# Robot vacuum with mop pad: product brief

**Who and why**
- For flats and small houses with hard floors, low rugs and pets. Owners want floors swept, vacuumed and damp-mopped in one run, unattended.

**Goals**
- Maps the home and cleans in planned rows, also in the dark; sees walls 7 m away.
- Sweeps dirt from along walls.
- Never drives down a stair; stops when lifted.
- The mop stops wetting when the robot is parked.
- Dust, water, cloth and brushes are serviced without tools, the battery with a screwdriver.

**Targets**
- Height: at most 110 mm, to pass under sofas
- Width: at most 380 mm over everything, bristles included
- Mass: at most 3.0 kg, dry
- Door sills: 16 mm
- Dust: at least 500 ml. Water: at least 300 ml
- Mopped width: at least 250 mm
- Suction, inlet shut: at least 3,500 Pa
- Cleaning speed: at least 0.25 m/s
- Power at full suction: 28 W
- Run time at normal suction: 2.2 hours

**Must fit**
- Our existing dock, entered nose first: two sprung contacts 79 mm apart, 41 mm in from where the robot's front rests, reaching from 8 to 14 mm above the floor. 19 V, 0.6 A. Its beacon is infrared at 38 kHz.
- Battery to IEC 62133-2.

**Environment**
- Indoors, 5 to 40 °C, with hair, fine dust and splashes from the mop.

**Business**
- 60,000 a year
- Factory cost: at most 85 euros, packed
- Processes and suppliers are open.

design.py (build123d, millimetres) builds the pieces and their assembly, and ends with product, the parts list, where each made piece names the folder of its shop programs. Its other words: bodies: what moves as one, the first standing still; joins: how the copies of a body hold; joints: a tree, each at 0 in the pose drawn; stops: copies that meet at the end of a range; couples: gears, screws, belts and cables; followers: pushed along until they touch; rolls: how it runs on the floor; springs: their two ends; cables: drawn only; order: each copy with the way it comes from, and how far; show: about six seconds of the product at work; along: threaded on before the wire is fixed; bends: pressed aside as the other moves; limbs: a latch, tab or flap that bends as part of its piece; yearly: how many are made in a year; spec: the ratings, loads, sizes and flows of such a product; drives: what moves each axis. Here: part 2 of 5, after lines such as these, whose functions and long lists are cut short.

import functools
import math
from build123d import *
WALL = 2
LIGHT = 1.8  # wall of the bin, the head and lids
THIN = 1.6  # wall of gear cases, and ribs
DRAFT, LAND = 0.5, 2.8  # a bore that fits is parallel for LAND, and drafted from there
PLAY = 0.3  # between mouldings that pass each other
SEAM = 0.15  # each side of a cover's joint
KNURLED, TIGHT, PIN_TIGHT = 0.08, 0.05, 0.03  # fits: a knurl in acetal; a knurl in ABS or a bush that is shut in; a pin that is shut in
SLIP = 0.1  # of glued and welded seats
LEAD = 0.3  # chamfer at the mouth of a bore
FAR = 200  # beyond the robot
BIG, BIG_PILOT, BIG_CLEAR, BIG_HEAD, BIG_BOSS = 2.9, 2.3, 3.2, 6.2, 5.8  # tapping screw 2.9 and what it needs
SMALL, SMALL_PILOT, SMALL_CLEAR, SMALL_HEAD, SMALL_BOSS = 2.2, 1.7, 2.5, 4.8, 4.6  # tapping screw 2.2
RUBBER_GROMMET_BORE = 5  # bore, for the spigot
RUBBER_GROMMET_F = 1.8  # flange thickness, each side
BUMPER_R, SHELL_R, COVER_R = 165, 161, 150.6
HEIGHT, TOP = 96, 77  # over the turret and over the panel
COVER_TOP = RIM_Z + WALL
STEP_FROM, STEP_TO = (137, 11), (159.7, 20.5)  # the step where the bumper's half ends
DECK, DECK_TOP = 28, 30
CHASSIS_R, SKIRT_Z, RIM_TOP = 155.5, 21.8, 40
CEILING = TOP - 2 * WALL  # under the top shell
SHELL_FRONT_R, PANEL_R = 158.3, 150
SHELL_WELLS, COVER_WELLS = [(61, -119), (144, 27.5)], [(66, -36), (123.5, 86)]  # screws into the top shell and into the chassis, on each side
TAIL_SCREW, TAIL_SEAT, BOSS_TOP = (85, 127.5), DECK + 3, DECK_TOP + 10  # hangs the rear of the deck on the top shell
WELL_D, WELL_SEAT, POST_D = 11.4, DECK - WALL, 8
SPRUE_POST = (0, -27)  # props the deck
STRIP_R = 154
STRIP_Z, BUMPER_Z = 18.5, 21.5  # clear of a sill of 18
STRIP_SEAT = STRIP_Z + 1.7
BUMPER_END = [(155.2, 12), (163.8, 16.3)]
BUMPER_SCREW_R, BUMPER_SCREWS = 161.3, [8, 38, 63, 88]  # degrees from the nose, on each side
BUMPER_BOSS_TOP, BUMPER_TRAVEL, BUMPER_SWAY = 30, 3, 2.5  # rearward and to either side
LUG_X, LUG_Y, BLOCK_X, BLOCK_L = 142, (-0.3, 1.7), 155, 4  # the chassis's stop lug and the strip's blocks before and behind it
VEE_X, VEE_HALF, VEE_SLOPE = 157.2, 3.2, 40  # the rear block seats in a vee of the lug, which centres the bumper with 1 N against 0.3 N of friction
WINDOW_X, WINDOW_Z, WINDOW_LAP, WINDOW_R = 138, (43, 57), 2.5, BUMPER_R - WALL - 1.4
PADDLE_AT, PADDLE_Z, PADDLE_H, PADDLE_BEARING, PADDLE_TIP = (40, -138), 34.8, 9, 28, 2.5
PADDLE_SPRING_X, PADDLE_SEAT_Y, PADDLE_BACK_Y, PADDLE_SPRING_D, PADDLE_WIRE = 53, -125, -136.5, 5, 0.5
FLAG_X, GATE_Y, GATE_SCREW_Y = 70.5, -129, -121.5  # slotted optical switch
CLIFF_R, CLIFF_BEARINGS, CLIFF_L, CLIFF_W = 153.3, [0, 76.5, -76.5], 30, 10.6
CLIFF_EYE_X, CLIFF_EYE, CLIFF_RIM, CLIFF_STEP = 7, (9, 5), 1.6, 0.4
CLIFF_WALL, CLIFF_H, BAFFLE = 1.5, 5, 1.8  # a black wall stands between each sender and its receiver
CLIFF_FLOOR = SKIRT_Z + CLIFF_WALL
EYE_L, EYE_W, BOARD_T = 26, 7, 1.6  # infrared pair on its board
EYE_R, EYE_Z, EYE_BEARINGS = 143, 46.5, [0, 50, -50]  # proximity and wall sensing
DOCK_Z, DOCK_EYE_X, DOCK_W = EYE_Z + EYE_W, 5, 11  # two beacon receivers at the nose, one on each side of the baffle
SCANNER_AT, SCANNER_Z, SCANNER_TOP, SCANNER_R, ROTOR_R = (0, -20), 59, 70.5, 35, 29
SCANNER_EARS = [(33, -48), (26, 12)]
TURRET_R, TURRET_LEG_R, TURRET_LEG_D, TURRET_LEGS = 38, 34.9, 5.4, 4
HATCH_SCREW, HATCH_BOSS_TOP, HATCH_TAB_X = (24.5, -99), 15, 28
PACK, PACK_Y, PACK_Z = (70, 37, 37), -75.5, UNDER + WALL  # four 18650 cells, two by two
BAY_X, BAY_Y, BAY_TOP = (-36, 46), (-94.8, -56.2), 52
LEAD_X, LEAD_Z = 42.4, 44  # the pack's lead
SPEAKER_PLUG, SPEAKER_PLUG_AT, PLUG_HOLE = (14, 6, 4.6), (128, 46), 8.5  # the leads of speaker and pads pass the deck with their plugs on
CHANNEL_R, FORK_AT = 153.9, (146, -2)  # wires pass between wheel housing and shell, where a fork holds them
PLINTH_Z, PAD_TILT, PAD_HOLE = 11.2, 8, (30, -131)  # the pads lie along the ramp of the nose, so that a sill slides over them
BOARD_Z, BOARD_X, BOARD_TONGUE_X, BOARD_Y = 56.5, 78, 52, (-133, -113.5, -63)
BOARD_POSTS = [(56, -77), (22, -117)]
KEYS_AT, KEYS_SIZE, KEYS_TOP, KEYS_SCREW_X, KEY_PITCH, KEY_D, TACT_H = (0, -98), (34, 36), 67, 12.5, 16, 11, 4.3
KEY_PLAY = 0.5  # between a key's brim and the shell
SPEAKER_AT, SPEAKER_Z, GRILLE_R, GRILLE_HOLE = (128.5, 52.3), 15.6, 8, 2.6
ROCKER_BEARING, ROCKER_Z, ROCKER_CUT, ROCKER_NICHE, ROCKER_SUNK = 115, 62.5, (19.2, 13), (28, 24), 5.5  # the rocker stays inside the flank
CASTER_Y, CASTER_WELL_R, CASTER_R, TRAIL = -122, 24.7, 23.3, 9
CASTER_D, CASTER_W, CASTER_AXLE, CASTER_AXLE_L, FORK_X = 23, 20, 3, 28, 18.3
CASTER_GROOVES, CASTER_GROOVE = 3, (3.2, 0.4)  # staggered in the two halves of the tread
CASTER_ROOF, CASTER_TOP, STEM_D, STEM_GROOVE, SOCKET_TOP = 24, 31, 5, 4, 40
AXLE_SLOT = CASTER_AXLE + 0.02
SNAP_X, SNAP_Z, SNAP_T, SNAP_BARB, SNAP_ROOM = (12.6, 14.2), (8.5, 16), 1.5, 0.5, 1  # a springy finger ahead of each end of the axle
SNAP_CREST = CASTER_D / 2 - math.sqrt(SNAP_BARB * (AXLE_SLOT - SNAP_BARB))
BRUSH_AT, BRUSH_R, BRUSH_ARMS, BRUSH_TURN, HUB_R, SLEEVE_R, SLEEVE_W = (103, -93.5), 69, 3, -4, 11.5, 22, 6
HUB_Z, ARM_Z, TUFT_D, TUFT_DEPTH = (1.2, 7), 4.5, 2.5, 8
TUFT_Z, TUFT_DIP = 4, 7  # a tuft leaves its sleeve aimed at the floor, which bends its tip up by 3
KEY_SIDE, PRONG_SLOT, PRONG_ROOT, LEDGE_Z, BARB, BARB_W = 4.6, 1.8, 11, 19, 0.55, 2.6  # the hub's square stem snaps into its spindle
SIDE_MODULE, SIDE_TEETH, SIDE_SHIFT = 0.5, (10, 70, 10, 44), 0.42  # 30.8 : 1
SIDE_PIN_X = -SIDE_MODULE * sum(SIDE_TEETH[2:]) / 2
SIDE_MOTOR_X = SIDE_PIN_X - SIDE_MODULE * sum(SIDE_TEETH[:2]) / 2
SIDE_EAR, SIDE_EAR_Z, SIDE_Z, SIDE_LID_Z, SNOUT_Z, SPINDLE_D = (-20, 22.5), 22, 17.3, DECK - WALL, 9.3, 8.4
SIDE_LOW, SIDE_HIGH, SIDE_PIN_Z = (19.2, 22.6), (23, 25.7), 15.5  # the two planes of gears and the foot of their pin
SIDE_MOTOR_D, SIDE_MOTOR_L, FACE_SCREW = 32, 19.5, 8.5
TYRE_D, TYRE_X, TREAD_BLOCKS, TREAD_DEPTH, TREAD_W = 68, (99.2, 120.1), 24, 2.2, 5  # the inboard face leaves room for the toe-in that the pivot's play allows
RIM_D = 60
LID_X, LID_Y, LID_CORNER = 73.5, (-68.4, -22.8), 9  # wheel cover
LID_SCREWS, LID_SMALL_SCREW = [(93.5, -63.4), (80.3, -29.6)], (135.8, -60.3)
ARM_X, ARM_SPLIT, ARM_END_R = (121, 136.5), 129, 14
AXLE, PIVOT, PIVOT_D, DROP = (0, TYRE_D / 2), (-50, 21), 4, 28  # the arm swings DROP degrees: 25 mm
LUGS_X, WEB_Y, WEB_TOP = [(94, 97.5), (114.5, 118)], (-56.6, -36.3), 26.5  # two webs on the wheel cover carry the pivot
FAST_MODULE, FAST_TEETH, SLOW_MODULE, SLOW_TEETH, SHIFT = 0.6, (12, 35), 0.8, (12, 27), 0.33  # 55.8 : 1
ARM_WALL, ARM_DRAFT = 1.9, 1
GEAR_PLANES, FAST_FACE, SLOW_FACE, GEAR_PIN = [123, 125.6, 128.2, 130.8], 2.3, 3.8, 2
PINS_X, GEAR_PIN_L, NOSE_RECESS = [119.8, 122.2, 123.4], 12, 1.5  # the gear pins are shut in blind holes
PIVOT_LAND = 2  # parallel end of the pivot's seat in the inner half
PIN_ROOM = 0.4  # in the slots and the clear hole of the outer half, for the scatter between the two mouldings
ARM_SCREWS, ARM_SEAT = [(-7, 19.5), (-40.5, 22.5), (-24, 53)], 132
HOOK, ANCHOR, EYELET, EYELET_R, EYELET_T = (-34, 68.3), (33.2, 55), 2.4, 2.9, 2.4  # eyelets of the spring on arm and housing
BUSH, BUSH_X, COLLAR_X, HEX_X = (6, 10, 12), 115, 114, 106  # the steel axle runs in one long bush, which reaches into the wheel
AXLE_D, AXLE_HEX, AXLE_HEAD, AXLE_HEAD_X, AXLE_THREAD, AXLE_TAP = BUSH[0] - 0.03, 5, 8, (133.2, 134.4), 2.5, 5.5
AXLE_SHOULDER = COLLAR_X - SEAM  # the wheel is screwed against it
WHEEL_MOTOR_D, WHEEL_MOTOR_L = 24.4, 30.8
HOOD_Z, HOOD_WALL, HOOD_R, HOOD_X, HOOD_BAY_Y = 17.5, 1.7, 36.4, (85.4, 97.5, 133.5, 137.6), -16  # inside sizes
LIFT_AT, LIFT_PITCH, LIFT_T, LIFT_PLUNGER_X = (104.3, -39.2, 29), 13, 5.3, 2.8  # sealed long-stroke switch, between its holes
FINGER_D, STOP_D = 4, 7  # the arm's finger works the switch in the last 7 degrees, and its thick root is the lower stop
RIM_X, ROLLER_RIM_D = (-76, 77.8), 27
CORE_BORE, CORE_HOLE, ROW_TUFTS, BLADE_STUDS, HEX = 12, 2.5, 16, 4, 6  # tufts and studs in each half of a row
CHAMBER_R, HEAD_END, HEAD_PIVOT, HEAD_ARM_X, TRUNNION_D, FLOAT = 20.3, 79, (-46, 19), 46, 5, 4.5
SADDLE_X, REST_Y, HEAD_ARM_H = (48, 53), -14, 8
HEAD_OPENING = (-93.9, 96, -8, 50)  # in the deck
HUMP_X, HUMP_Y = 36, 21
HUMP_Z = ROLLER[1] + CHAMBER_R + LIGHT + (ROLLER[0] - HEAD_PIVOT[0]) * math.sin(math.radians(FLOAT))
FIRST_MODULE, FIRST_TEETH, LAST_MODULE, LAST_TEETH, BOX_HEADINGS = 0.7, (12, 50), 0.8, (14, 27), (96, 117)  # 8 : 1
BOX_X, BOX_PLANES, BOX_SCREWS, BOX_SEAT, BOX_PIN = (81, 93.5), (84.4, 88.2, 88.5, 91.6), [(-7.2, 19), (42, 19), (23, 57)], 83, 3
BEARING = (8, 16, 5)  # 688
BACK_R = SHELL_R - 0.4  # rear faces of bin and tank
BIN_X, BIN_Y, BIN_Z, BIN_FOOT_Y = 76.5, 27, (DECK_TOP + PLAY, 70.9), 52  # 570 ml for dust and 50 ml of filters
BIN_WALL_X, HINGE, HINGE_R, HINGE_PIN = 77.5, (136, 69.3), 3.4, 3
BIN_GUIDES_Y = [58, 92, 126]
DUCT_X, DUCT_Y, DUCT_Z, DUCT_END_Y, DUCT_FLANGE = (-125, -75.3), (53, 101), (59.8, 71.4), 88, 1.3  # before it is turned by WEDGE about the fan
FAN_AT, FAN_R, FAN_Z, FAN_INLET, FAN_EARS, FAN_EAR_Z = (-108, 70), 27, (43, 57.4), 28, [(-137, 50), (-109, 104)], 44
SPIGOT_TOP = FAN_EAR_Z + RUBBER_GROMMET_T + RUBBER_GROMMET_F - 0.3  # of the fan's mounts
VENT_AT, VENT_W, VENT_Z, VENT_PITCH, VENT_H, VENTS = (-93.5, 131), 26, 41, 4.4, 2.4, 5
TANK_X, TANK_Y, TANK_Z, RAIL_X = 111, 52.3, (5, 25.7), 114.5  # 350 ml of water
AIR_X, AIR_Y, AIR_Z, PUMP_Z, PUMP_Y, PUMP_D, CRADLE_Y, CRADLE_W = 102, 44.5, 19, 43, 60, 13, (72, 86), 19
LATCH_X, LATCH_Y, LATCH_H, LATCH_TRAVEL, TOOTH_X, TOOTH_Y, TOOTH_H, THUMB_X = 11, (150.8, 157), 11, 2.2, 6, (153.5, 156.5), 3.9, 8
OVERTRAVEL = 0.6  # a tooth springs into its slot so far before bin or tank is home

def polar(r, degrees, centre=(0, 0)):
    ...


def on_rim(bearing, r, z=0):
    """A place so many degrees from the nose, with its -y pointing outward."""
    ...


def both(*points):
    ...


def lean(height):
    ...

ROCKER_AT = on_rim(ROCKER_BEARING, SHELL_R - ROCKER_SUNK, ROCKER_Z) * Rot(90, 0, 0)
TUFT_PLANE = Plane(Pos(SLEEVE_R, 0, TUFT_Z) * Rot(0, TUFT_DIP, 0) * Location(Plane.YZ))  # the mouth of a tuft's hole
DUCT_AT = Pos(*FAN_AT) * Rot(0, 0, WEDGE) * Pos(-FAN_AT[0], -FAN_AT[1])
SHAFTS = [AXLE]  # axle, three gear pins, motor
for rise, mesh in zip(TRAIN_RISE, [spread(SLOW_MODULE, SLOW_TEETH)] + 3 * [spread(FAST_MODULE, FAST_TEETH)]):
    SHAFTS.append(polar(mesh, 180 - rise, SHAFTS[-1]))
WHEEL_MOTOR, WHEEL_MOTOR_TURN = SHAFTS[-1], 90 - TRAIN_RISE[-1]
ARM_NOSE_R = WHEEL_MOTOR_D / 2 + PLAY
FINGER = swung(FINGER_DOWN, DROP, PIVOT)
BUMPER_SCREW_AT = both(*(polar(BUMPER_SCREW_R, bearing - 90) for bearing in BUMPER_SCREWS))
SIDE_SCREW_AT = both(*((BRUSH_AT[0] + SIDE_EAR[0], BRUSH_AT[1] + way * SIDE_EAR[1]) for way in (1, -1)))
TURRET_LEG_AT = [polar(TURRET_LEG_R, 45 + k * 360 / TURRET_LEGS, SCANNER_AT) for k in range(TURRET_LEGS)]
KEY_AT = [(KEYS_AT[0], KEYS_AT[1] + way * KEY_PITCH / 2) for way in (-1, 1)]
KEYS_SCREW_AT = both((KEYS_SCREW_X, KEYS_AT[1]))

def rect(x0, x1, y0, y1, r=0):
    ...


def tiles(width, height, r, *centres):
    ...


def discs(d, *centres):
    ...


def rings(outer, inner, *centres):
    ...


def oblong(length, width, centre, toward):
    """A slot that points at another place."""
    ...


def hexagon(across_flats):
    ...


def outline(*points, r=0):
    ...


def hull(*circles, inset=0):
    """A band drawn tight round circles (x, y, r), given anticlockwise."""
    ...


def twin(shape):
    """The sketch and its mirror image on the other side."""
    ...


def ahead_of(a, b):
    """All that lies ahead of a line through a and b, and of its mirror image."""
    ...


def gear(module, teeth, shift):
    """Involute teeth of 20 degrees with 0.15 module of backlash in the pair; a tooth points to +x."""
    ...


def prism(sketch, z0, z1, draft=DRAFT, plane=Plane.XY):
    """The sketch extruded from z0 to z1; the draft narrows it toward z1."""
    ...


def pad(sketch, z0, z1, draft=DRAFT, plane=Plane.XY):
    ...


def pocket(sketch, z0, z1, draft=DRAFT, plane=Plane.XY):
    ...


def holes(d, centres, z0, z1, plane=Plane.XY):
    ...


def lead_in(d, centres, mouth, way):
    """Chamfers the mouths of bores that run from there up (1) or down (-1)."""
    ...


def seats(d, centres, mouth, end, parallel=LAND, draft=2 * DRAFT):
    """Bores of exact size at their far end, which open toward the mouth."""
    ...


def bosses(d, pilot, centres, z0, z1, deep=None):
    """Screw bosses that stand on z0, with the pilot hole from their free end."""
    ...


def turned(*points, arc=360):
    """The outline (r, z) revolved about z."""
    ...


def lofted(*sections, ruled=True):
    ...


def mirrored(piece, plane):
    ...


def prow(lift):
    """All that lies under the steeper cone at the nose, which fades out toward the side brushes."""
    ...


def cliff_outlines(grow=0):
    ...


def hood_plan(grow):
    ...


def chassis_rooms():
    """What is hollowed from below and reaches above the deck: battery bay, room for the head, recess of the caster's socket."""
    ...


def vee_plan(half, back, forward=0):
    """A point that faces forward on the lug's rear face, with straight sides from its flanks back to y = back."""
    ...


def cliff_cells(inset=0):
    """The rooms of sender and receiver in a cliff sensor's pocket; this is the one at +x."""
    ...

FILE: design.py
def make_chassis():
    x0, x1, y0, y1 = HEAD_OPENING
    front = rect(-FAR, FAR, -FAR, STEP_TO[1] - 1)
    band = rings(2 * CHASSIS_R, 2 * (CHASSIS_R - WALL)) & front
    bay = rect(BAY_X[0] - WALL, BAY_X[1] + WALL, BAY_Y[0] - WALL, BAY_Y[1] + WALL, 4)
    caster, cradle, hump_top = [(0, CASTER_Y)], (AIR_X, sum(CRADLE_Y) / 2), HUMP_Z + WALL
    with BuildPart() as chassis:
        pad(discs(2 * CHASSIS_R) + (discs(2 * (SHELL_R - WALL - 0.6)) - rect(-FAR, FAR, -FAR, STEP_TO[1] + 2.5)) + (discs(2 * BACK_R) & rect(-RAIL_X, RAIL_X, 0, FAR)), DECK, DECK_TOP, 0)
        # below the deck: skirt, stop lugs, sensor pockets, caster well, battery bay, ribs
        pad(band & rect(-FAR, FAR, -FAR, LUG_Y[0] - BUMPER_TRAVEL - 2 * BLOCK_L), DECK, SKIRT_Z)
        tip = BUMPER_R - WALL - BUMPER_SWAY
        lug = rect(LUG_X, tip, *LUG_Y) + rect(VEE_X - VEE_HALF - 0.6, tip, LUG_Y[0], LUG_Y[1] + 2.2) - vee_plan(VEE_HALF, FAR)
        pad(twin(lug) + cliff_outlines(), DECK_TOP, SKIRT_Z)
        pad(twin(rect(LUG_X, tip - 0.1, LUG_Y[0] + 1, LUG_Y[1] + 9)), DECK, DECK_TOP, 0)
        pad(rings(WELL_D + 4.6, WELL_D + 1.6, *both(COVER_WELLS[0])), DECK, DECK - 1.5, 8)  # locate the bottom cover
        add(prism(rings(2 * (CASTER_WELL_R + WALL), 2 * CASTER_WELL_R, *caster), DECK, COVER_TOP - 0.5) - prow(WALL + PLAY))
        pad(tiles(THIN, 3.6, 0, *((AIR_X + way * (2.2 + THIN / 2), AIR_Y + 4.6) for way in (1, -1))), DECK, AIR_Z - 2)  # a fork aims the air elbow at the tank
        pad(bay, DECK, COVER_TOP - 1)
        pad(rect(x0 - 1, HUMP_X, y0 - WALL, y0) - twin(rect(HEAD_ARM_X - 3, HEAD_ARM_X + 3, -FAR, FAR)), DECK, COVER_TOP - 1)
        pad(twin(rect(16, 16 + THIN, BAY_Y[1] + 1, y0 - 1)), DECK, COVER_TOP - 1)
        ribs = rect(43, 43 + THIN, -FAR, BAY_Y[0] - 1) + rect(0, 41, -34, -34 + THIN) + rect(54.2, 54.2 + THIN, -70, y0 - 5) + rect(BAY_X[1] + 1, LID_X + 1, -63, -63 + THIN)
        pad(twin(ribs) & discs(2 * CHASSIS_R - 1), DECK, SKIRT_Z)
        pad(rect(x0, x1, y1, TANK_Y), DECK, TANK_Z[1] + 0.5, 0)  # the tank's stop
        pad(twin(rect(*SADDLE_X, HEAD_PIVOT[0] - 4.5, HEAD_PIVOT[0] + 4.5) - rect(SADDLE_X[0] + 3, FAR, HEAD_PIVOT[0] - 2.7, HEAD_PIVOT[0] + 2.7)), DECK, HEAD_PIVOT[1] + SEAM)
        for side in (1, -1):
            holes(TRUNNION_D + PLAY, [HEAD_PIVOT], side * SADDLE_X[0], side * SADDLE_X[1], Plane.YZ)
        bosses(BIG_BOSS, BIG_PILOT, both(HATCH_SCREW), DECK, HATCH_BOSS_TOP, 10)
        bosses(BIG_BOSS - 0.2, BIG_PILOT, both(*LID_SCREWS), DECK, HOOD_Z + WALL)
        pad(discs(SMALL_BOSS, *both((FLAG_X, GATE_SCREW_Y))), DECK, DECK - 4)
        # above the deck: rim, battery bay, hump over the head, walls of the bin's bay, caster socket
        pad(band - cliff_outlines(0.5) - twin(rect(PADDLE_SPRING_X, FLAG_X + 12, -FAR, -100)), DECK_TOP, RIM_TOP)
        pad(bay, DECK_TOP, BAY_TOP + WALL)
        pad(twin(rect(16, 16 + THIN, BAY_Y[1] + 1, y0 - 1) + rect(5, 5 + THIN, CASTER_Y + 4, BAY_Y[0] - 1) + rect(88, 88 + THIN, -128, -68)) & discs(2 * CHASSIS_R - 1), DECK_TOP, RIM_TOP)  # ribs
        pad(rect(x0 - THIN, HUMP_X, y0 - WALL, HUMP_Y) + rect(x0 - THIN, x0, y0, y1 + 2), DECK_TOP, hump_top)
        pocket(discs(2 * FAN_R + 2, FAN_AT), hump_top, FAN_Z[0] - 1)
        pad(twin(rect(BIN_WALL_X, BIN_WALL_X + 2.3, y1, FAR)) & discs(2 * (SHELL_R - WALL - 0.8)), DECK_TOP, CEILING - PLAY)
        pocket(DUCT_AT * rect(DUCT_X[1] - 10, DUCT_X[1] + 5, DUCT_Y[0] - DUCT_FLANGE - PLAY, DUCT_Y[1] + DUCT_FLANGE + PLAY), CEILING, DUCT_Z[0] - DUCT_FLANGE - SEAM)
        pad(Sketch() + [rect(BIN_X - SEAM, BIN_WALL_X + 1, y, y + 2.3) for y in BIN_GUIDES_Y], DECK_TOP, CEILING - PLAY)  # hold the bin against its seal
        pad(twin(rect(BIN_X - 16, BIN_WALL_X + 1, y1, BIN_FOOT_Y)), DECK_TOP, DECK_TOP + 2.5, 0)  # the bin's stop
        pad(discs(15, *caster), DECK_TOP, CASTER_TOP + WALL)
        pad(discs(STEM_D + 4.5, *caster), CASTER_TOP + WALL, SOCKET_TOP)
        add(chassis_rooms(), mode=Mode.SUBTRACT)
        seats(STEM_D + 0.15, caster, CASTER_TOP, SOCKET_TOP)
        lead_in(STEM_D + 0.35, caster, CASTER_TOP, 1)
        pad(rect(PACK[0] / 2 + 0.5, PACK[0] / 2 + 0.5 + WALL, BAY_Y[0] - 1, BAY_Y[0] + 8), BAY_TOP, COVER_TOP - 1)  # locates the pack
        pocket(rect(LEAD_X - 3, LEAD_X + 3, BAY_Y[1] - 1, BAY_Y[1] + 5), BAY_TOP + WALL, LEAD_Z - 4)
        # posts, cored from below
        posts = [(both(*BOARD_POSTS), DECK_TOP, BOARD_Z), (both(SCANNER_EARS[0]), DECK_TOP, SCANNER_Z)]
        for centres, z0, z1 in posts:
            bosses(BIG_BOSS + 0.6, BIG_PILOT, centres, z0, z1)
            pocket(discs(3.8, *centres), DECK, z1 - 8.5)
        pad(discs(9.5, *FAN_EARS), DECK_TOP, FAN_EAR_Z - RUBBER_GROMMET_F)
        pocket(discs(6, *FAN_EARS), DECK, FAN_EAR_Z - RUBBER_GROMMET_F - WALL)
        pad(discs(RUBBER_GROMMET_BORE, *FAN_EARS), FAN_EAR_Z - RUBBER_GROMMET_F, SPIGOT_TOP)  # the screw clamps this spigot, not the rubber
        pocket(discs(SMALL_PILOT, *FAN_EARS), SPIGOT_TOP, FAN_EAR_Z - RUBBER_GROMMET_F - WALL)
        bosses(BIG_BOSS, BIG_PILOT, both(SCANNER_EARS[1]), hump_top, SCANNER_Z)
        pad(discs(BIG_BOSS, *SIDE_SCREW_AT), DECK_TOP, DECK_TOP + 6)
        pocket(discs(BIG_PILOT, *SIDE_SCREW_AT), DECK, DECK_TOP + 6)
        bosses(BIG_BOSS, BIG_PILOT, both(*COVER_WELLS), DECK_TOP, BOSS_TOP)
        holes(BIG_PILOT - 0.2, both(*COVER_WELLS), DECK, DECK_TOP)
        pad(rings(POST_D + 3, POST_D + 0.2, *both(*SHELL_WELLS)), DECK_TOP, DECK_TOP + 1.5, 8)  # locate the top shell
        pad(discs(BIG_HEAD + 3.6, *both(TAIL_SCREW)), DECK_TOP, TAIL_SEAT + WALL)
        pocket(discs(BIG_HEAD, *both(TAIL_SCREW)), DECK, TAIL_SEAT)
        pad(tiles(2.2, 7, 0, *((FORK_AT[0] + way * 2.9, FORK_AT[1]) for way in (1, -1))), DECK_TOP, CEILING - 1)
        # paddle posts, spring seats, slotted posts for the infrared boards, ribs for the pump's cradle
        bosses(SMALL_BOSS, SMALL_PILOT, both(PADDLE_AT), DECK_TOP, PADDLE_Z + PADDLE_H / 2 + PLAY, 8)
        pad(twin(tiles(8.8, 5.6, 0, (PADDLE_SPRING_X, PADDLE_SEAT_Y - 1.2)) - tiles(5.6, 8, 0, (PADDLE_SPRING_X, PADDLE_SEAT_Y - 4))), DECK_TOP, PADDLE_Z + 3.5)
        pocket(discs(SMALL_PILOT, *both((FLAG_X, GATE_SCREW_Y))), DECK_TOP, DECK - 4)
        for bearing in EYE_BEARINGS:
            place, top = on_rim(bearing, EYE_R + BOARD_T / 2), (EYE_Z if bearing else DOCK_Z) + EYE_W / 2
            pad(place * tiles(3.8, 5, 0, *both((EYE_L / 2, 0))), DECK_TOP, top)
            pocket(place * tiles(EYE_L + PLAY, BOARD_T + SLIP, 0), EYE_Z - EYE_W / 2, top, -DRAFT)
        pad(tiles(WALL, CRADLE_Y[1] - CRADLE_Y[0], 0, *((AIR_X + way * (CRADLE_W + WALL - 0.6) / 2, sum(CRADLE_Y) / 2) for way in (1, -1))), DECK_TOP, PUMP_Z + 4)
        pad(tiles(CRADLE_W + 2 * WALL - 0.8, CRADLE_Y[1] - CRADLE_Y[0] + 2 * WALL, 0, cradle) - tiles(CRADLE_W - 0.6, CRADLE_Y[1] - CRADLE_Y[0] - 0.3, 0, cradle), DECK_TOP, DECK_TOP + 5)
        # openings
        pocket(twin(hood_plan(HOOD_WALL + PLAY)), DECK, DECK_TOP, 0)
        pocket(rect(HUMP_X, x1, y0 - 3, y0 + 1) + rect(LID_X - 7, x1, HOOD_BAY_Y + HOOD_WALL + PLAY, y0 + 1), DECK, DECK_TOP, 0)
        pocket(cliff_outlines(-CLIFF_WALL), DECK_TOP, CLIFF_FLOOR + CLIFF_H, 0)
        pocket(Sketch() + [on_rim(bearing, CLIFF_R) * twin(cliff_cells(0.05)) for bearing in CLIFF_BEARINGS], CLIFF_FLOOR + CLIFF_H, CLIFF_FLOOR)
        pocket(Sketch() + [on_rim(bearing, CLIFF_R) * tiles(*CLIFF_EYE, 0.6, *both((CLIFF_EYE_X, 0))) for bearing in CLIFF_BEARINGS], SKIRT_Z, CLIFF_FLOOR, 0)
        pocket(cliff_outlines(-CLIFF_RIM), SKIRT_Z, SKIRT_Z + CLIFF_STEP, 30)  # leaves a rim round the windows
        holes(SIDE_MOTOR_D + 1, both((BRUSH_AT[0] + SIDE_MOTOR_X, BRUSH_AT[1])), DECK, DECK_TOP)
        holes(BIG_CLEAR, both(*SHELL_WELLS, TAIL_SCREW), DECK, TAIL_SEAT + WALL)
        holes(PLUG_HOLE, both(PAD_HOLE) + [(SPEAKER_AT[0], SPEAKER_AT[1] + 9)], DECK, DECK_TOP)
        holes(4 + SLIP, [(AIR_X, AIR_Y)], DECK, DECK_TOP)
        holes(3.8, [SPRUE_POST], DECK, DECK + PLAY)  # room for the stub of the bottom cover's sprue
        pocket(tooth_slot(OVERTRAVEL), DECK, DECK_TOP, 0)
    return chassis.part


# ================================================================ top
def tooth_slot(longer=0):
    return rect(-TOOTH_X - PLAY, TOOTH_X + PLAY, TOOTH_Y[0] - PLAY, TOOTH_Y[1] + PLAY + longer)


def shell_rooms():
    """What is hollowed from below: the inside, and the notches for tank, bin and sensors."""
    rear, low = rect(-FAR, FAR, STEP_TO[1] + WALL, FAR), COVER_TOP + SEAM
    inside = discs(2 * (SHELL_FRONT_R - WALL + lean(RIM_TOP - low))) + (discs(2 * (SHELL_R - WALL)) & rear)
    sight = Sketch() + [on_rim(bearing, SHELL_FRONT_R) * tiles(EYE_L, 12, 0) for bearing in EYE_BEARINGS]
    return [prism(inside, low, CEILING), prism(rect(-RAIL_X - 0.5, RAIL_X + 0.5, 100, SHELL_R + 5), low, DECK_TOP + SEAM),
            prism(rect(-BIN_WALL_X - 0.3, BIN_WALL_X + 0.3, 100, SHELL_R + 5), low, CEILING), prism(sight, low, WINDOW_Z[1])]


def vents():
    """The exhaust slots lie square to the main switch, so that the mould's two slides do."""
    plane = Plane(Pos(*VENT_AT) * Rot(0, 0, ROCKER_BEARING + 90) * Rot(90, 0, 0))
    return prism(tiles(VENT_W, VENT_H, 1, *((0, VENT_Z + k * VENT_PITCH) for k in range(VENTS))), 10, -6, DRAFT, plane)


def rocker_seat():
    """The niche in which the main switch is sunk, and the cut-out in its floor."""
    plane = Plane(ROCKER_AT)
    return prism(tiles(*ROCKER_CUT, 0), -4, 0, 0, plane) + prism(tiles(*ROCKER_NICHE, 2), 0, 30, -DRAFT, plane)


def make_top_shell():
    deck, (wide, high) = CEILING + WALL, ROCKER_NICHE
    niche = on_rim(ROCKER_BEARING, SHELL_R - ROCKER_SUNK) * rect(-wide / 2 - WALL, wide / 2 + WALL, -FAR, WALL + 0.1) & discs(2 * SHELL_R - WALL - 0.5)
    baffles = Sketch() + [on_rim(bearing, 0) * rect(-1.1, 1.1, 0.8 - SHELL_FRONT_R, -EYE_R - BOARD_T - PLAY) for bearing in EYE_BEARINGS]
    rear = rect(-FAR, FAR, STEP_TO[1], FAR)
    with BuildPart() as shell:
        pad(discs(2 * SHELL_FRONT_R), RIM_TOP + PLAY, deck)
        pad(discs(2 * SHELL_R) & rear, COVER_TOP + SEAM, TOP)
        chamfer(shell.edges().group_by(Axis.Z)[-1].filter_by(GeomType.CIRCLE), 1)
        pocket(discs(2 * (PANEL_R + PLAY)), TOP, deck, 5)
        add(shell_rooms(), mode=Mode.SUBTRACT)
        pocket(rings(2 * SHELL_R - 6, 2 * PANEL_R + 5) & (rect(-FAR, FAR, STEP_TO[1] + 3, FAR) - rect(-LATCH_X, LATCH_X, 0, FAR)), CEILING, deck - 0.2, 5)
        pocket(tooth_slot(OVERTRAVEL), CEILING, deck, 0)
        pad(niche, deck, ROCKER_Z - high / 2 - WALL)
        pad(baffles, CEILING, EYE_Z - EYE_W / 2)  # between senders and receivers
        pad(DUCT_AT * rect(DUCT_X[0] - THIN, DUCT_X[0], FAN_AT[1] - 10, FAN_AT[1] + 10), CEILING, DUCT_Z[1] - 3.5)  # backs the duct against its seal
        for posts, foot in ((both(*SHELL_WELLS), DECK_TOP), (both(COVER_WELLS[0]), BOSS_TOP)):  # the last pair only props the top
            pad(discs(POST_D + 2 * lean(CEILING - foot), *posts), CEILING, foot)
            pocket(discs(POST_D - 2.6, *posts), deck, foot + 11)
            pocket(discs(BIG_PILOT, *posts), foot, foot + 11)
        bosses(BIG_BOSS, BIG_PILOT, both(TAIL_SCREW), deck, TAIL_SEAT + WALL, 16)  # hang the rear of the deck
        pad(discs(2 * TURRET_R, SCANNER_AT), deck, TOP, 5)  # collar under the turret
        pocket(discs(2 * ROTOR_R + 3, SCANNER_AT) + discs(SMALL_CLEAR, *TURRET_LEG_AT), CEILING, TOP)
        holes(KEY_D + 2 * PLAY, KEY_AT, CEILING, deck)
        bosses(SMALL_BOSS, SMALL_PILOT, KEYS_SCREW_AT, CEILING, KEYS_TOP, 6)
        add([vents(), rocker_seat()], mode=Mode.SUBTRACT)
    return shell.part


def make_top_panel():
    with BuildPart() as panel:
        pad(discs(2 * PANEL_R), TOP - WALL, TOP, 3)
        chamfer(panel.edges().group_by(Axis.Z)[-1], 0.6)
        holes(2 * (TURRET_R + SEAM), [SCANNER_AT], TOP - WALL, TOP)
        holes(KEY_D + 2 * PLAY, KEY_AT, TOP - WALL, TOP)
    return panel.part


def make_turret():
    brim = HEIGHT - 7
    with BuildPart() as turret:
        pad(discs(2 * TURRET_R, SCANNER_AT), brim, HEIGHT, 2)
        fillet(turret.edges().group_by(Axis.Z)[-1], 2.5)
        pocket(discs(2 * (TURRET_R - WALL), SCANNER_AT), brim, HEIGHT - WALL, 2)
        pocket(rings(2 * TURRET_R - 9, 2 * TURRET_R - 11.5, SCANNER_AT), HEIGHT, HEIGHT - 0.4, 10)
        leg = prism(discs(TURRET_LEG_D, (TURRET_LEG_R, 0)), HEIGHT - WALL, TOP)
        with Locations(SCANNER_AT):
            with PolarLocations(0, TURRET_LEGS, 45):
                add(leg)
        pocket(discs(SMALL_PILOT, *TURRET_LEG_AT), TOP, TOP + 9)
    return turret.part


def make_key():
    """A clear button cap, lit from below; z = 0 is the top of its switch."""
    brim, top = CEILING - KEY_PLAY - KEYS_TOP - TACT_H, TOP + 0.4 - KEYS_TOP - TACT_H
    with BuildPart() as key:
        pad(discs(KEY_D + 3), 0, brim, 0)
        pad(discs(KEY_D), brim, top)
        fillet(key.edges().group_by(Axis.Z)[-1], 0.6)
        pocket(rings(KEY_D - 2.8, 2.6), 0, top - 1.5, 1)
    return key.part


# ================================================================ bumper
def bumper_plan():
    return ahead_of(*BUMPER_END)


def bumper_room():
    """The inside: round at the front, with straight legs behind the axle line, toward which the lip thins."""
    r = BUMPER_R - WALL
    legs = outline((-r, 0), (r, 0), (r + 0.3, 30), (-r - 0.3, 30))
    side = outline((-FAR, 0), (FAR, 0), (FAR, TOP - LIGHT + lean(FAR + 70)), (-70, TOP - LIGHT), (-FAR, TOP - LIGHT))
    return prism((discs(2 * r) & rect(-FAR, FAR, -FAR, 0)) + legs, BUMPER_Z, TOP) & prism(side, -FAR, FAR, 0, Plane.YZ)


def bumper_band(r0, r1, lap):
    """Part of the bumper's wall between two radii, as wide and high as the window and so much more."""
    x, low, high = WINDOW_X + lap, WINDOW_Z[0] - lap, WINDOW_Z[1] + lap
    opening = prism(rect(-x, x, low, high, 3 + lap), 70, BUMPER_R + 6, DRAFT, Plane.XZ)
    return (prism(discs(2 * r1), BUMPER_Z, TOP) - prism(discs(2 * r0), BUMPER_Z, TOP)) & opening


def make_bumper():
    with BuildPart() as bumper:
        pad(discs(2 * BUMPER_R), BUMPER_Z, TOP)
        fillet(bumper.edges().group_by(Axis.Z)[-1], 1.5)
        add(prism(bumper_plan(), BUMPER_Z, TOP), mode=Mode.INTERSECT)
        add(bumper_room(), mode=Mode.SUBTRACT)
        holes(2 * (PANEL_R + BUMPER_TRAVEL + PLAY), [(0, 0)], TOP - LIGHT, TOP)  # leaves the lip that lies on the shell
        bosses(SMALL_BOSS, SMALL_PILOT, BUMPER_SCREW_AT, BUMPER_BOSS_TOP, BUMPER_Z, 7)
        add(bumper_band(BUMPER_R - 5, BUMPER_R + 5, 0), mode=Mode.SUBTRACT)
    return bumper.part


def make_bumper_window():
    """Dark to the eye and clear to infrared."""
    low, high, face = WINDOW_Z[0] - WINDOW_LAP, WINDOW_Z[1] + WINDOW_LAP, BUMPER_R - WALL - 0.02
    section = [(WINDOW_R, low), (face, low + 0.05), (face, high - 0.05), (WINDOW_R, high)]
    with BuildPart() as window:
        add(turned(*((r - lean(z - BUMPER_Z), z) for r, z in section)))
        add(prism(tiles(2 * (WINDOW_X + WINDOW_LAP), FAR, 0), 70, FAR, 1, Plane.XZ), mode=Mode.INTERSECT)
        add(bumper_band(BUMPER_R - WALL - 0.5, BUMPER_R - 0.6, -SEAM))
    return window.part


def make_bumper_strip():
    inner = discs(2 * STRIP_R) + discs(40, *both(BRUSH_AT))
    for bearing in CLIFF_BEARINGS:
        inner += on_rim(bearing, CLIFF_R) * outline((-23, 4), (-15, -6.5), (15, -6.5), (23, 4), r=2)
    with BuildPart() as strip:
        add(turned((0, STRIP_Z), (BUMPER_R - 1.2, STRIP_Z), (BUMPER_R - 0.1, STRIP_Z + 1.1), (BUMPER_R, BUMPER_Z), (0, BUMPER_Z)))
        add(prism(bumper_plan(), BUMPER_Z, STRIP_Z), mode=Mode.INTERSECT)
        pocket(inner, STRIP_Z, BUMPER_Z, 0)
        pocket(discs(SMALL_HEAD, *BUMPER_SCREW_AT), STRIP_Z, STRIP_SEAT)
        holes(SMALL_CLEAR, BUMPER_SCREW_AT, STRIP_SEAT, BUMPER_Z)
        before = LUG_Y[0] - BUMPER_TRAVEL + 0.04
        blocks = vee_plan(VEE_HALF - 0.6, LUG_Y[1] + BLOCK_L + 0.5, 0.08) + rect(BLOCK_X, BUMPER_SCREW_R - SMALL_BOSS / 2 - 0.5, before - BLOCK_L, before)
        pad(twin(blocks), BUMPER_Z, BUMPER_Z + 4)  # both stops
    return strip.part


def make_paddle():
    """Turns about the origin."""
    px, py = PADDLE_AT
    tip = polar(BUMPER_R - WALL - lean(PADDLE_Z - BUMPER_Z) - PADDLE_TIP, PADDLE_BEARING - 90, (-px, -py))
    seat = PADDLE_BACK_Y - py
    arm = discs(8.4) + hull((0, 0, 1.6), (*tip, 1.6)) + discs(2 * PADDLE_TIP, tip) + rect(PADDLE_SPRING_X - px - 3.5, PADDLE_SPRING_X - px + 3.5, -1.5, seat)
    with BuildPart() as paddle:
        pad(arm, 0, PADDLE_H / 2)
        pad(rect(FLAG_X - px - 0.4, FLAG_X - px + 0.8, tip[1], GATE_Y - py - 0.7), 0, 1.8, 0)  # the flag ends 0.7 short of the beam, and moves 2.6 head-on and 3 in a side hit
        pocket(discs(SMALL_BOSS + 0.5), PADDLE_H / 2, 0)
        mirror(about=Plane.XY)
        pad(discs(3.4, (PADDLE_SPRING_X - px, 0)), 0.5 - seat, -seat - 3, 5, Plane.XZ)  # peg for the spring
    return paddle.part


def make_cliff_lens():
    """A clear cup for a sender or a receiver; each has its own, on either side of the chassis's baffle."""
    with BuildPart() as lens:
        pad(cliff_cells(2 * SLIP), CLIFF_H, 0)
        pocket(cliff_cells(1.3), CLIFF_H, 1.1)
        pad(tiles(CLIFF_EYE[0] - 0.4, CLIFF_EYE[1] - 0.4, 0.5, (CLIFF_EYE_X, 0)), 0, -0.6, 5)
    return lens.part


# ================================================================ boards
def make_eye_board():
    with BuildPart() as board:
        pad(tiles(EYE_L, EYE_W, 1), 0, BOARD_T, 0)
    return board.part


def make_dock_board():
    """It stands on the nose's infrared board; its receivers lie on the x axis."""
    with BuildPart() as board:
        pad(rect(-EYE_L / 2, EYE_L / 2, -EYE_W / 2, DOCK_W - EYE_W / 2, 1), 0, BOARD_T, 0)
    return board.part


def main_board_corners():
    right = [(BOARD_TONGUE_X, BOARD_Y[0]), (BOARD_TONGUE_X, BOARD_Y[1]), (BOARD_X, BOARD_Y[1]), (BOARD_X, BOARD_Y[2])]
    return right + [(-x, y) for x, y in reversed(right)]


def make_main_board():
    with BuildPart() as board:
        pad(outline(*main_board_corners(), r=1), 0, BOARD_T, 0)
        holes(BIG_CLEAR, both(*BOARD_POSTS), 0, BOARD_T)
    return board.part


def make_key_board():
    with BuildPart() as board:
        pad(tiles(*KEYS_SIZE, 1), 0, BOARD_T, 0)
        holes(2.7, both((KEYS_SCREW_X, 0)), 0, BOARD_T)
    return board.part


# ================================================================ caster; its swivel is the z axis
def axle_windows():
    """The opening above the barb at each end of the axle."""
    return twin(rect(CASTER_W / 2 + 0.6 + THIN, CASTER_AXLE_L / 2 + 0.5, TRAIL - AXLE_SLOT / 2, TRAIL + AXLE_SLOT / 2))


def make_caster_body():
    axle_z, half = CASTER_D / 2, CASTER_W / 2 + 0.6
    rim, fork_z = DECK - 1, 7.5
    fork = discs(2 * CASTER_R - 1) & tiles(2 * FORK_X, 40, 13, (0, 13))
    (tip, root), face = SNAP_Z, TRAIL - AXLE_SLOT / 2
    back, barb = face - SNAP_T, face + SNAP_BARB
    finger = outline((back, tip), (face, tip), (barb, SNAP_CREST - 0.4), (barb, axle_z), (face, axle_z), (face, root), (back, root))
    fingers = prism(finger, -FORK_X, FORK_X, 0, Plane.YZ) & prism(twin(rect(*SNAP_X, back, TRAIL)), root, tip)
    with BuildPart() as body:
        for inset, mode in ((0, Mode.ADD), (WALL, Mode.SUBTRACT)):  # the dome and its hollow
            with BuildSketch(Plane.XZ) as section:
                with BuildLine():
                    foot, edge = (7 - inset / 4, fork_z + 0.1 + inset), (CASTER_R - 0.2 - inset, 18.5 + inset / 2)
                    ThreePointArc(foot, (15.3 - inset / 2, 12.7 + 0.85 * inset), edge)  # a ramp of 30 to 38 degrees leads a sill on to the fork
                    Polyline(edge, (CASTER_R - inset, rim), (0, rim), (0, foot[1]), foot)
                make_face()
            dome = revolve(axis=Axis.Z, mode=Mode.PRIVATE)
            if mode == Mode.ADD:
                add(dome)
                pad(fork, rim - 6, fork_z, 2)
            else:
                well = prism(rect(-half - THIN, half + THIN, TRAIL - axle_z - 1 - THIN, FAR), fork_z, rim)
                bearings = prism(rect(-FORK_X, FORK_X, back - SNAP_ROOM - THIN, TRAIL + 3.2), fork_z, root + THIN)
                cheeks = prism(discs(2 * CASTER_R - 5) & tiles(2 * FORK_X - 3.6, 36, 11, (0, 13)), rim - 6, fork_z + WALL, 2)
                add(dome + cheeks - well - bearings, mode=mode)
        pocket(discs(2 * CASTER_R - 3), rim, CASTER_ROOF + THIN, 0)
        pad(discs(STEM_D + 4.5), CASTER_ROOF, CASTER_TOP)
        pocket(rect(-half, half, TRAIL - axle_z - 1, CASTER_R + 5, 2), fork_z, CASTER_ROOF)  # room for the roller
        pocket(tiles(CASTER_AXLE_L + 1, AXLE_SLOT, 0, (0, TRAIL)), fork_z, axle_z, 0)  # the axle goes in through this slot
        pocket(axle_windows(), rim, axle_z, 0)
        pocket(twin(rect(SNAP_X[0] - SNAP_ROOM, SNAP_X[1] + SNAP_ROOM, back - SNAP_ROOM, barb)), fork_z, root)  # room for the fingers to bend
        add(fingers)
        holes(AXLE_SLOT, [(TRAIL, axle_z)], -CASTER_AXLE_L / 2 - 0.5, CASTER_AXLE_L / 2 + 0.5, Plane.YZ)
        holes(STEM_D - KNURLED, [(0, 0)], CASTER_TOP, CASTER_ROOF)
        lead_in(STEM_D, [(0, 0)], CASTER_TOP, -1)
    return body.part


def make_caster_roller():
    """A barrel about z, cored from both ends."""
    r, half = CASTER_D / 2, CASTER_W / 2
    with BuildPart() as roller:
        add(turned((0, 0), (r, 0), (r - 0.05, 1.5), (r - 0.3, 1.8), (r - 0.7, 6), (r - 1.6, half - 0.3), (3.4, half - 0.3), (3, half + PLAY), (0, half + PLAY)))
        pocket(rings(CASTER_D - 6.4, 6.8), half, 1, 1)
        pocket(discs(CASTER_AXLE + 0.3), half + PLAY, 0)
        mirror(about=Plane.XY)
        width, depth = CASTER_GROOVE
        groove = turned((r - 0.35 - depth, 2.3), (r + 1, 2.3), (r + 1, half), (r - 1.65 - depth, half), (r - 0.7 - depth, 6), arc=math.degrees(width / r))
        add([Rot(0, 0, k * 180 / CASTER_GROOVES) * (groove.mirror(Plane.XY) if k % 2 else groove) for k in range(2 * CASTER_GROOVES)], mode=Mode.SUBTRACT)
    return roller.part


def caster_stem_profile():
    """The groove takes a DIN 6799 clip."""
    r, groove = STEM_D / 2, SOCKET_TOP + SEAM - CASTER_ROOF
    return [(0, 0), (r - 0.4, 0), (r, 0.6), (r, groove), (STEM_GROOVE / 2, groove), (STEM_GROOVE / 2, groove + 0.75), (r, groove + 0.75),
            (r, groove + 2.2), (r - 0.4, groove + 2.8), (0, groove + 2.8)]


def make_caster_stem():
    """Pressed into the body from above."""
    with BuildPart() as stem:
        add(turned(*caster_stem_profile()))
    return stem.part


# ================================================================ gears
def cluster(big, small, face, reach, bore):
    """A wheel of so much face on z = 0, and its pinion, which reaches from the wheel's far face to reach."""
    with BuildPart() as part:
        pad(gear(*big), 0, face, 0)
        pad(gear(*small), face, reach, 0)
        rim = big[0] * big[1] - 7 * big[0]
        if rim > 16:
            pocket(rings(rim, 7), 0, 0.7, 10)
        holes(bore + 0.1, [(0, 0)], 0, reach)
        lead_in(bore, [(0, 0)], 0, 1)
        lead_in(bore, [(0, 0)], reach, -1)
    return part.part


def pinion(module, teeth, shift, length, shaft, mouth=0):
    """The motor's shaft enters at z = mouth."""
    with BuildPart() as part:
        pad(gear(module, teeth, shift), 0, length, 0)
        holes(shaft - KNURLED, [(0, 0)], 0, length)
        lead_in(shaft, [(0, 0)], mouth, -1 if mouth else 1)
    return part.part


def make_wheel_pinion():
    return pinion(FAST_MODULE, FAST_TEETH[0], SHIFT, 4, 2)


def make_fast_cluster():
    return cluster((FAST_MODULE, FAST_TEETH[1], -SHIFT), (FAST_MODULE, FAST_TEETH[0], SHIFT), FAST_FACE, 2 * FAST_FACE + PLAY, GEAR_PIN)

def make_slow_cluster():
    reach = FAST_FACE + PLAY + SLOW_FACE
    with BuildPart() as part:
        add(cluster((FAST_MODULE, FAST_TEETH[1], -SHIFT), (SLOW_MODULE, SLOW_TEETH[0], SHIFT), FAST_FACE, reach, GEAR_PIN))
        holes(5.4, [(0, 0)], reach, reach - NOSE_RECESS)  # room for the pin's boss
    return part.part


def make_wheel_gear():
    """The output gear, pressed on the knurl under the axle's head; z is the robot's x."""
    top, foot = GEAR_PLANES[3] + SLOW_FACE, BUSH_X + BUSH[2] + SLIP
    with BuildPart() as part:
        pad(gear(SLOW_MODULE, SLOW_TEETH[1], -SHIFT), GEAR_PLANES[3], top, 0)
        pad(discs(8.9), GEAR_PLANES[3], foot)
        pocket(discs(AXLE_HEAD + PLAY), top, AXLE_HEAD_X[0], 0)
        holes(AXLE_D - KNURLED, [(0, 0)], foot, top)
        lead_in(AXLE_D, [(0, 0)], AXLE_HEAD_X[0], -1)
        pocket(rings(15.5, 11), top, top - 1.5, 5)
    return part.part


def wheel_axle_profile():
    seat, top = AXLE_HEAD_X
    return [(0, AXLE_SHOULDER), (AXLE_D / 2, AXLE_SHOULDER), (AXLE_D / 2, seat), (AXLE_HEAD / 2, seat), (AXLE_HEAD / 2, top - 0.3), (AXLE_HEAD / 2 - 0.3, top), (0, top)]


def make_wheel_axle():
    """Headed, with a ground journal and a hexagon for the wheel."""
    with BuildPart() as axle:
        add(turned(*wheel_axle_profile()))
        pad(hexagon(AXLE_HEX), AXLE_SHOULDER, HEX_X, 0)
        holes(AXLE_THREAD, [(0, 0)], HEX_X, HEX_X + AXLE_TAP)
        holes(0.82 * AXLE_THREAD, [(0, 0)], HEX_X, HEX_X + AXLE_TAP + 1.5)
    return axle.part


def make_side_pinion():
    return pinion(SIDE_MODULE, SIDE_TEETH[0], SIDE_SHIFT, 3.5, 2, mouth=3.5)


def make_side_cluster():
    return cluster((SIDE_MODULE, SIDE_TEETH[1], -SIDE_SHIFT), (SIDE_MODULE, SIDE_TEETH[2], SIDE_SHIFT), SIDE_HIGH[1] - SIDE_HIGH[0], SIDE_HIGH[1] - SIDE_LOW[0], GEAR_PIN)


def make_side_gear():
    """The output gear with its hollow spindle: the brush's stem drives in the square bore, and its barbs catch on the ledge."""
    with BuildPart() as part:
        pad(gear(SIDE_MODULE, SIDE_TEETH[3], -SIDE_SHIFT), *SIDE_LOW, 0)
        pad(discs(SPINDLE_D + 3), SIDE_LOW[0], SIDE_Z + THIN + 0.05, 0)
        pad(discs(SPINDLE_D), SIDE_LOW[0], HUB_Z[1])
        pocket(tiles(KEY_SIDE + 0.2, KEY_SIDE + 0.2, 1), HUB_Z[1], LEDGE_Z)
        pocket(discs(6.8), SIDE_LOW[1], LEDGE_Z)
        pocket(rings(17, 10.5), SIDE_LOW[1], SIDE_LOW[1] - 1.4, 5)
    return part.part


def make_roller_pinion():
    return pinion(FIRST_MODULE, FIRST_TEETH[0], SHIFT, 5, 2.3)


def make_roller_cluster():
    return cluster((FIRST_MODULE, FIRST_TEETH[1], -SHIFT), (LAST_MODULE, LAST_TEETH[0], SHIFT), BOX_PLANES[3] - BOX_PLANES[2], BOX_PLANES[3] - BOX_PLANES[0], BOX_PIN)


def make_roller_gear():
    """The output gear with its bearing seat and hexagon; z is the robot's x."""
    with BuildPart() as part:
        pad(gear(LAST_MODULE, LAST_TEETH[1], -SHIFT), *BOX_PLANES[:2], 0)
        pad(discs(BEARING[0] + 2), BOX_PLANES[0], HEAD_END + BEARING[2], 0)
        pad(discs(BEARING[0] + 0.03), BOX_PLANES[0], HEAD_END - 0.8, 0)
        pad(hexagon(HEX), HEAD_END - 0.8, RIM_X[1] - 4)
        pocket(discs(3.6), BOX_PLANES[1], RIM_X[1] - 2.5)
        pocket(rings(15.5, 9), BOX_PLANES[1], BOX_PLANES[1] - 1.5, 5)
    return part.part


# ================================================================ side brushes; the brush's axis is the z axis
def side_plan(inset=0):
    big = SIDE_MODULE * SIDE_TEETH[1] / 2 + 2.5
    return hull((0, 0, SIDE_MODULE * SIDE_TEETH[3] / 2 + 2.6), (SIDE_PIN_X, 0, big), inset=inset) + hull((SIDE_PIN_X, 0, big - 0.5), (SIDE_MOTOR_X, 0, FACE_SCREW + 4.5), inset=inset)


def side_ears():
    return [(SIDE_EAR[0], way * SIDE_EAR[1]) for way in (1, -1)]


def side_lugs():
    return Sketch() + [hull((x, y, 3.3), (x, y * 0.7, 3.3)) for x, y in side_ears()]


def make_side_case():
    floor, pin = SIDE_Z + THIN, [(SIDE_PIN_X, 0)]
    with BuildPart() as case:
        pad(side_plan(), SIDE_LID_Z, SIDE_Z)
        pad(side_lugs(), SIDE_LID_Z, SIDE_EAR_Z)
        pocket(side_plan(THIN), SIDE_LID_Z, floor)
        pad(discs(SPINDLE_D + 3.8), SIDE_Z, SNOUT_Z)
        pocket(discs(SPINDLE_D + 0.25), floor, SNOUT_Z)
        pad(discs(5, *pin), SIDE_Z, SIDE_PIN_Z - 1.3)
        pad(discs(4, *pin), floor, SIDE_LOW[0] - 0.1, 0)
        holes(GEAR_PIN - PIN_TIGHT, pin, SIDE_LOW[0], SIDE_PIN_Z)
        lead_in(SPINDLE_D + 0.25, [(0, 0)], floor, -1)
        holes(BIG_CLEAR, side_ears(), SIDE_EAR_Z, SIDE_LID_Z)
    return case.part


def make_side_lid():
    with BuildPart() as lid:
        pad(side_plan() + side_lugs(), SIDE_LID_Z, DECK, 0)
        pad((side_plan(THIN + SEAM) - side_plan(THIN + SEAM + 1)) - discs(SIDE_MODULE * SIDE_TEETH[1] + 2, (SIDE_PIN_X, 0)) - tiles(7, 40, 0, (SIDE_MOTOR_X, 0)) - rect(SIDE_MOTOR_X, 0, -FAR, FAR), SIDE_LID_Z, SIDE_LID_Z - 1.2, 0)  # lapped joint
        pad(discs(2, *(polar(9.3, 55 * k) for k in (-1, 0, 1))), SIDE_LID_Z, SIDE_LOW[1] + SEAM)  # take the output gear's thrust
        holes(BIG_CLEAR, side_ears(), SIDE_LID_Z, DECK)
        holes(GEAR_PIN + 0.05, [(SIDE_PIN_X, 0)], SIDE_LID_Z, DECK)
        lead_in(GEAR_PIN, [(SIDE_PIN_X, 0)], SIDE_LID_Z, 1)
        holes(6.6, [(SIDE_MOTOR_X, 0)], SIDE_LID_Z, DECK)
        holes(2.3, [(SIDE_MOTOR_X, way * FACE_SCREW) for way in (1, -1)], SIDE_LID_Z, DECK)
    return lid.part


def make_brush_hub(drilled=True):
    (low, top), face = HUB_Z, KEY_SIDE / 2 - lean(LEDGE_Z - HUB_Z[1])
    tip = LEDGE_Z + 2.6
    barb = outline((face - 0.1, LEDGE_Z - 0.15), (face + BARB, LEDGE_Z + BARB - 0.05), (face + BARB, LEDGE_Z + 0.9), (face - 0.1, tip))
    with BuildPart() as hub:
        with BuildSketch(Plane.XZ):
            with BuildLine():
                ThreePointArc((0, low), (6.3, low + 0.95), (HUB_R, ARM_Z))
                Polyline((HUB_R, ARM_Z), (HUB_R - 0.2, top), (0, top), (0, low))
            make_face()
        revolve(axis=Axis.Z)
        sleeve = prism(tiles(SLEEVE_W, 4.9, 2, (0, ARM_Z)), HUB_R - 4, SLEEVE_R, 0, Plane.YZ)
        if drilled:
            sleeve -= prism(discs(TUFT_D), 1, -TUFT_DEPTH, 0, TUFT_PLANE)
        add([sleeve.rotate(Axis.Z, k * 360 / BRUSH_ARMS) for k in range(BRUSH_ARMS)])
        pocket(rings(2 * HUB_R - 5, 7.4), top, top - 2.2, 5)
        pad(tiles(KEY_SIDE, KEY_SIDE, 0.95), top, tip)  # stem: on with 5 N, off with 12
        pad(twin(barb), -BARB_W / 2, BARB_W / 2, 0, Plane.XZ)
        pocket(tiles(PRONG_SLOT, 2 * KEY_SIDE, 0), tip, PRONG_ROOT)
        pocket(discs(PRONG_SLOT - 0.3), PRONG_ROOT, top - 1.5)  # cores the stem's root
    return hub.part


def make_tuft():
    """A bundle of nylon bristles along +x that fans out, as it lies bent on the floor."""
    with BuildPart() as tuft:
        pad(discs(TUFT_D - 0.05), 1 - TUFT_DEPTH, 0.8, 0, TUFT_PLANE)
        pad(tiles(4, 2, 0.9), 0.35, 0.9, 0, TUFT_PLANE)
        for k in range(-2, 3):
            bend = Plane.YZ.offset((SLEEVE_R + BRUSH_R) / 2) * discs(1.9 - 0.05 * abs(k), (1.31 * k, 1.7 + 0.1 * (k % 2)))
            add(lofted(Plane.YZ.offset(SLEEVE_R + 0.6) * discs(1.7 - 0.1 * abs(k), (0.9 * k, TUFT_Z - 0.1)), bend, Plane.YZ.offset(BRUSH_R) * discs(2.1, (1.72 * k, 1.05 + 0.1 * (k % 2)))))
    return tuft.part


def make_hair_seal():
    with BuildPart() as seal:
        pad(rings(12.4, SPINDLE_D - 0.6), 0, 2, 0)  # grips the spindle
    return seal.part


# ================================================================ drive wheels; in arms and wheels x, y, z are the robot's y, z, x
def arm_plan(inset=0):
    return hull((*PIVOT, 5.5), (*SHAFTS[1], ARM_END_R - 0.3), (*AXLE, ARM_END_R), (*WHEEL_MOTOR, ARM_NOSE_R), inset=inset)


def arm_outline():
    return arm_plan() + discs(SMALL_HEAD + 2.2, ARM_SCREWS[0])


def arm_room(boss):
    """The room for the gears; the upper screw's boss and the root of the finger are tied to the wall."""
    x, y = ARM_SCREWS[2]
    finger_root = hull((*FINGER, 3.1), (FINGER[0] - 3, FINGER[1], 3.1))
    return arm_plan(ARM_WALL) - discs(boss, *ARM_SCREWS[:2]) - hull((x, y, boss / 2), (x + 2, y + 4, boss / 2)) - discs(PIVOT_D + 4, PIVOT) - finger_root


def arm_lap(grow):
    """The lapped joint that keeps the grease in."""
    return arm_plan(ARM_WALL - 0.92 - grow) - arm_plan(ARM_WALL + grow) - discs(SMALL_HEAD + 2.6 - 2 * grow, *ARM_SCREWS) - discs(PIVOT_D + 6 - 2 * grow, PIVOT)


def outer_pin_seats(grow=0):
    """The last gear pin is the dowel of the two halves, the middle one is gripped by a slot that points at it, and the first has room all round."""
    last, middle, first = SHAFTS[1:4]
    tight, clear = GEAR_PIN - PIN_TIGHT + 2 * grow, GEAR_PIN + PIN_ROOM + 2 * grow
    return discs(clear, first), oblong(clear, tight, middle, last), discs(tight, last)


def hook_ear():
    return hull((*HOOK, EYELET_R), (HOOK[0] - 8, HOOK[1] - 5, 4))


def face_screws():
    return [polar(way * FACE_SCREW, WHEEL_MOTOR_TURN, WHEEL_MOTOR) for way in (1, -1)]


@functools.cache
def make_arm_inner_r():
    face, floor = ARM_X[0], ARM_X[0] + THIN
    pins = list(reversed(SHAFTS[1:4]))
    with BuildPart() as half:
        pad(arm_outline(), ARM_SPLIT, face, ARM_DRAFT)
        pocket(arm_room(SMALL_BOSS + 0.4), ARM_SPLIT, floor, ARM_DRAFT)
        pad(arm_lap(0), ARM_SPLIT, ARM_SPLIT + 1, 1)
        pad(discs(BUSH[1] + 3.6, AXLE), floor, BUSH_X + BUSH[2] - 0.5)
        pad(discs(BUSH[1] + 3.6, AXLE), face, COLLAR_X)
        holes(BUSH[0] + 0.8, [AXLE], COLLAR_X, BUSH_X)  # the lip shuts the bush in
        pocket(discs(BUSH[1] + 0.1, AXLE), BUSH_X, BUSH_X + BUSH[2] - 0.5, -DRAFT)
        ribs = Sketch() + [Rot(0, 0, turn) * tiles(BUSH[1] + 1, 0.9, 0) for turn in (45, -45)] - discs(BUSH[1] - 0.08)
        pad(Pos(*AXLE) * ribs, BUSH_X, BUSH_X + BUSH[2] - 0.5, 0)  # four ribs grip the bush along its whole length
        lead_in(BUSH[1] + 0.1, [AXLE], BUSH_X + BUSH[2] - 0.5, -1)
        pad(discs(5.2, pins[0]) - discs(WHEEL_MOTOR_D + 0.2, WHEEL_MOTOR), face, PINS_X[0] - 1.1, 0)  # deepens the first pin's seat
        for pin, plane, foot in zip(pins, GEAR_PLANES, PINS_X):
            pad(discs(4.8, pin), floor, plane - SEAM)
            holes(GEAR_PIN - PIN_TIGHT, [pin], plane, foot)
            lead_in(GEAR_PIN, [pin], plane - SEAM, -1)
        pad(discs(PIVOT_D + 4, PIVOT), face, LUGS_X[1][1] + SEAM)
        seats(PIVOT_D - TIGHT, [PIVOT], LUGS_X[1][1] + SEAM, ARM_SPLIT, parallel=PIVOT_LAND, draft=DRAFT)  # close along its whole length, to keep the wheel from toeing
        lead_in(PIVOT_D + 0.2, [PIVOT], LUGS_X[1][1] + SEAM, 1)
        pad(discs(STOP_D + 0.08, FINGER), face, LUGS_X[1][0] - 0.5)  # lower stop
        pad(discs(FINGER_D + 0.1, FINGER), LUGS_X[1][0] - 0.5, LIFT_AT[0] + LIFT_PLUNGER_X - 2)
        pocket(discs(2.6, FINGER), ARM_SPLIT, LUGS_X[1][0] + 2)
        pocket(discs(SMALL_PILOT, *ARM_SCREWS), ARM_SPLIT, floor - 0.6)
        holes(6.6, [WHEEL_MOTOR], face, floor)
        holes(2.3, face_screws(), face, floor)
        pad(hook_ear() - arm_plan(THIN / 2), ARM_SPLIT, ARM_SPLIT - EYELET_T)  # eyelet of the spring
        holes(EYELET, [HOOK], ARM_SPLIT, ARM_SPLIT - EYELET_T)
    return half.part


@functools.cache
def make_arm_outer_r():
    face, floor = ARM_X[1], ARM_X[1] - THIN
    pins = list(reversed(SHAFTS[1:4]))
    ends = [GEAR_PLANES[1] + FAST_FACE, GEAR_PLANES[2] + FAST_FACE, GEAR_PLANES[3] + SLOW_FACE - NOSE_RECESS]
    pivot_slot = oblong(PIVOT_D + PIN_ROOM, PIVOT_D + TIGHT, PIVOT, pins[-1])  # its flanks share the wheel's load
    with BuildPart() as half:
        pad(arm_plan(), ARM_SPLIT, face, ARM_DRAFT)
        fillet(half.edges().group_by(Axis.Z)[-1], 2.8)
        pad(discs(SMALL_HEAD + 2.2, ARM_SCREWS[0]), ARM_SPLIT, face - 0.2, ARM_DRAFT)  # the screw's boss runs across the arm as a rib
        pocket(arm_room(SMALL_HEAD + 2.2), ARM_SPLIT, floor, ARM_DRAFT)
        for pin, end, foot, seat, mouth in zip(pins, ends, PINS_X, outer_pin_seats(), outer_pin_seats(LEAD)):
            pad(discs(4.8, pin), floor, end + SEAM)
            pocket(seat, end, foot + GEAR_PIN_L + 0.05, 0)
            pocket(mouth, end + SEAM, end + SEAM + LEAD + 0.1, 45)  # lead-in
        pocket(arm_lap(0.03), ARM_SPLIT, ARM_SPLIT + 1.1, 1)
        pocket(pivot_slot, ARM_SPLIT + LAND, ARM_SPLIT, 0)
        pocket(pivot_slot, ARM_SPLIT + LAND, face, -2 * DRAFT)
        pocket(discs(SMALL_HEAD, *ARM_SCREWS), face, ARM_SEAT)
        holes(SMALL_CLEAR, ARM_SCREWS, ARM_SPLIT, ARM_SEAT)
    return half.part


def make_arm_inner_l():
    return mirrored(make_arm_inner_r(), Plane.XY)


def make_arm_outer_l():
    return mirrored(make_arm_outer_r(), Plane.XY)


def pivot_pin_profile():
    r, length = PIVOT_D / 2, ARM_X[1] - 2.5 - LUGS_X[0][0]
    return [(0, -1.5), (3.2, -1.5), (3.5, -1.2), (3.5, 0), (r, 0), (r, length - 0.6), (r - 0.4, length), (0, length)]


def make_pivot_pin():
    """z = 0 is the underside of its head.."""
    with BuildPart() as pin:
        add(turned(*pivot_pin_profile()))
    return pin.part


def wheel_envelope():
    half = (TYRE_X[1] - TYRE_X[0]) / 2
    return turned((0, -half), (RIM_D / 2 - 0.2, -half), (RIM_D / 2, -1), (RIM_D / 2 + 0.6, -0.8), (RIM_D / 2 + 0.6, 0.8), (RIM_D / 2, 1), (RIM_D / 2 - 0.2, half), (0, half))
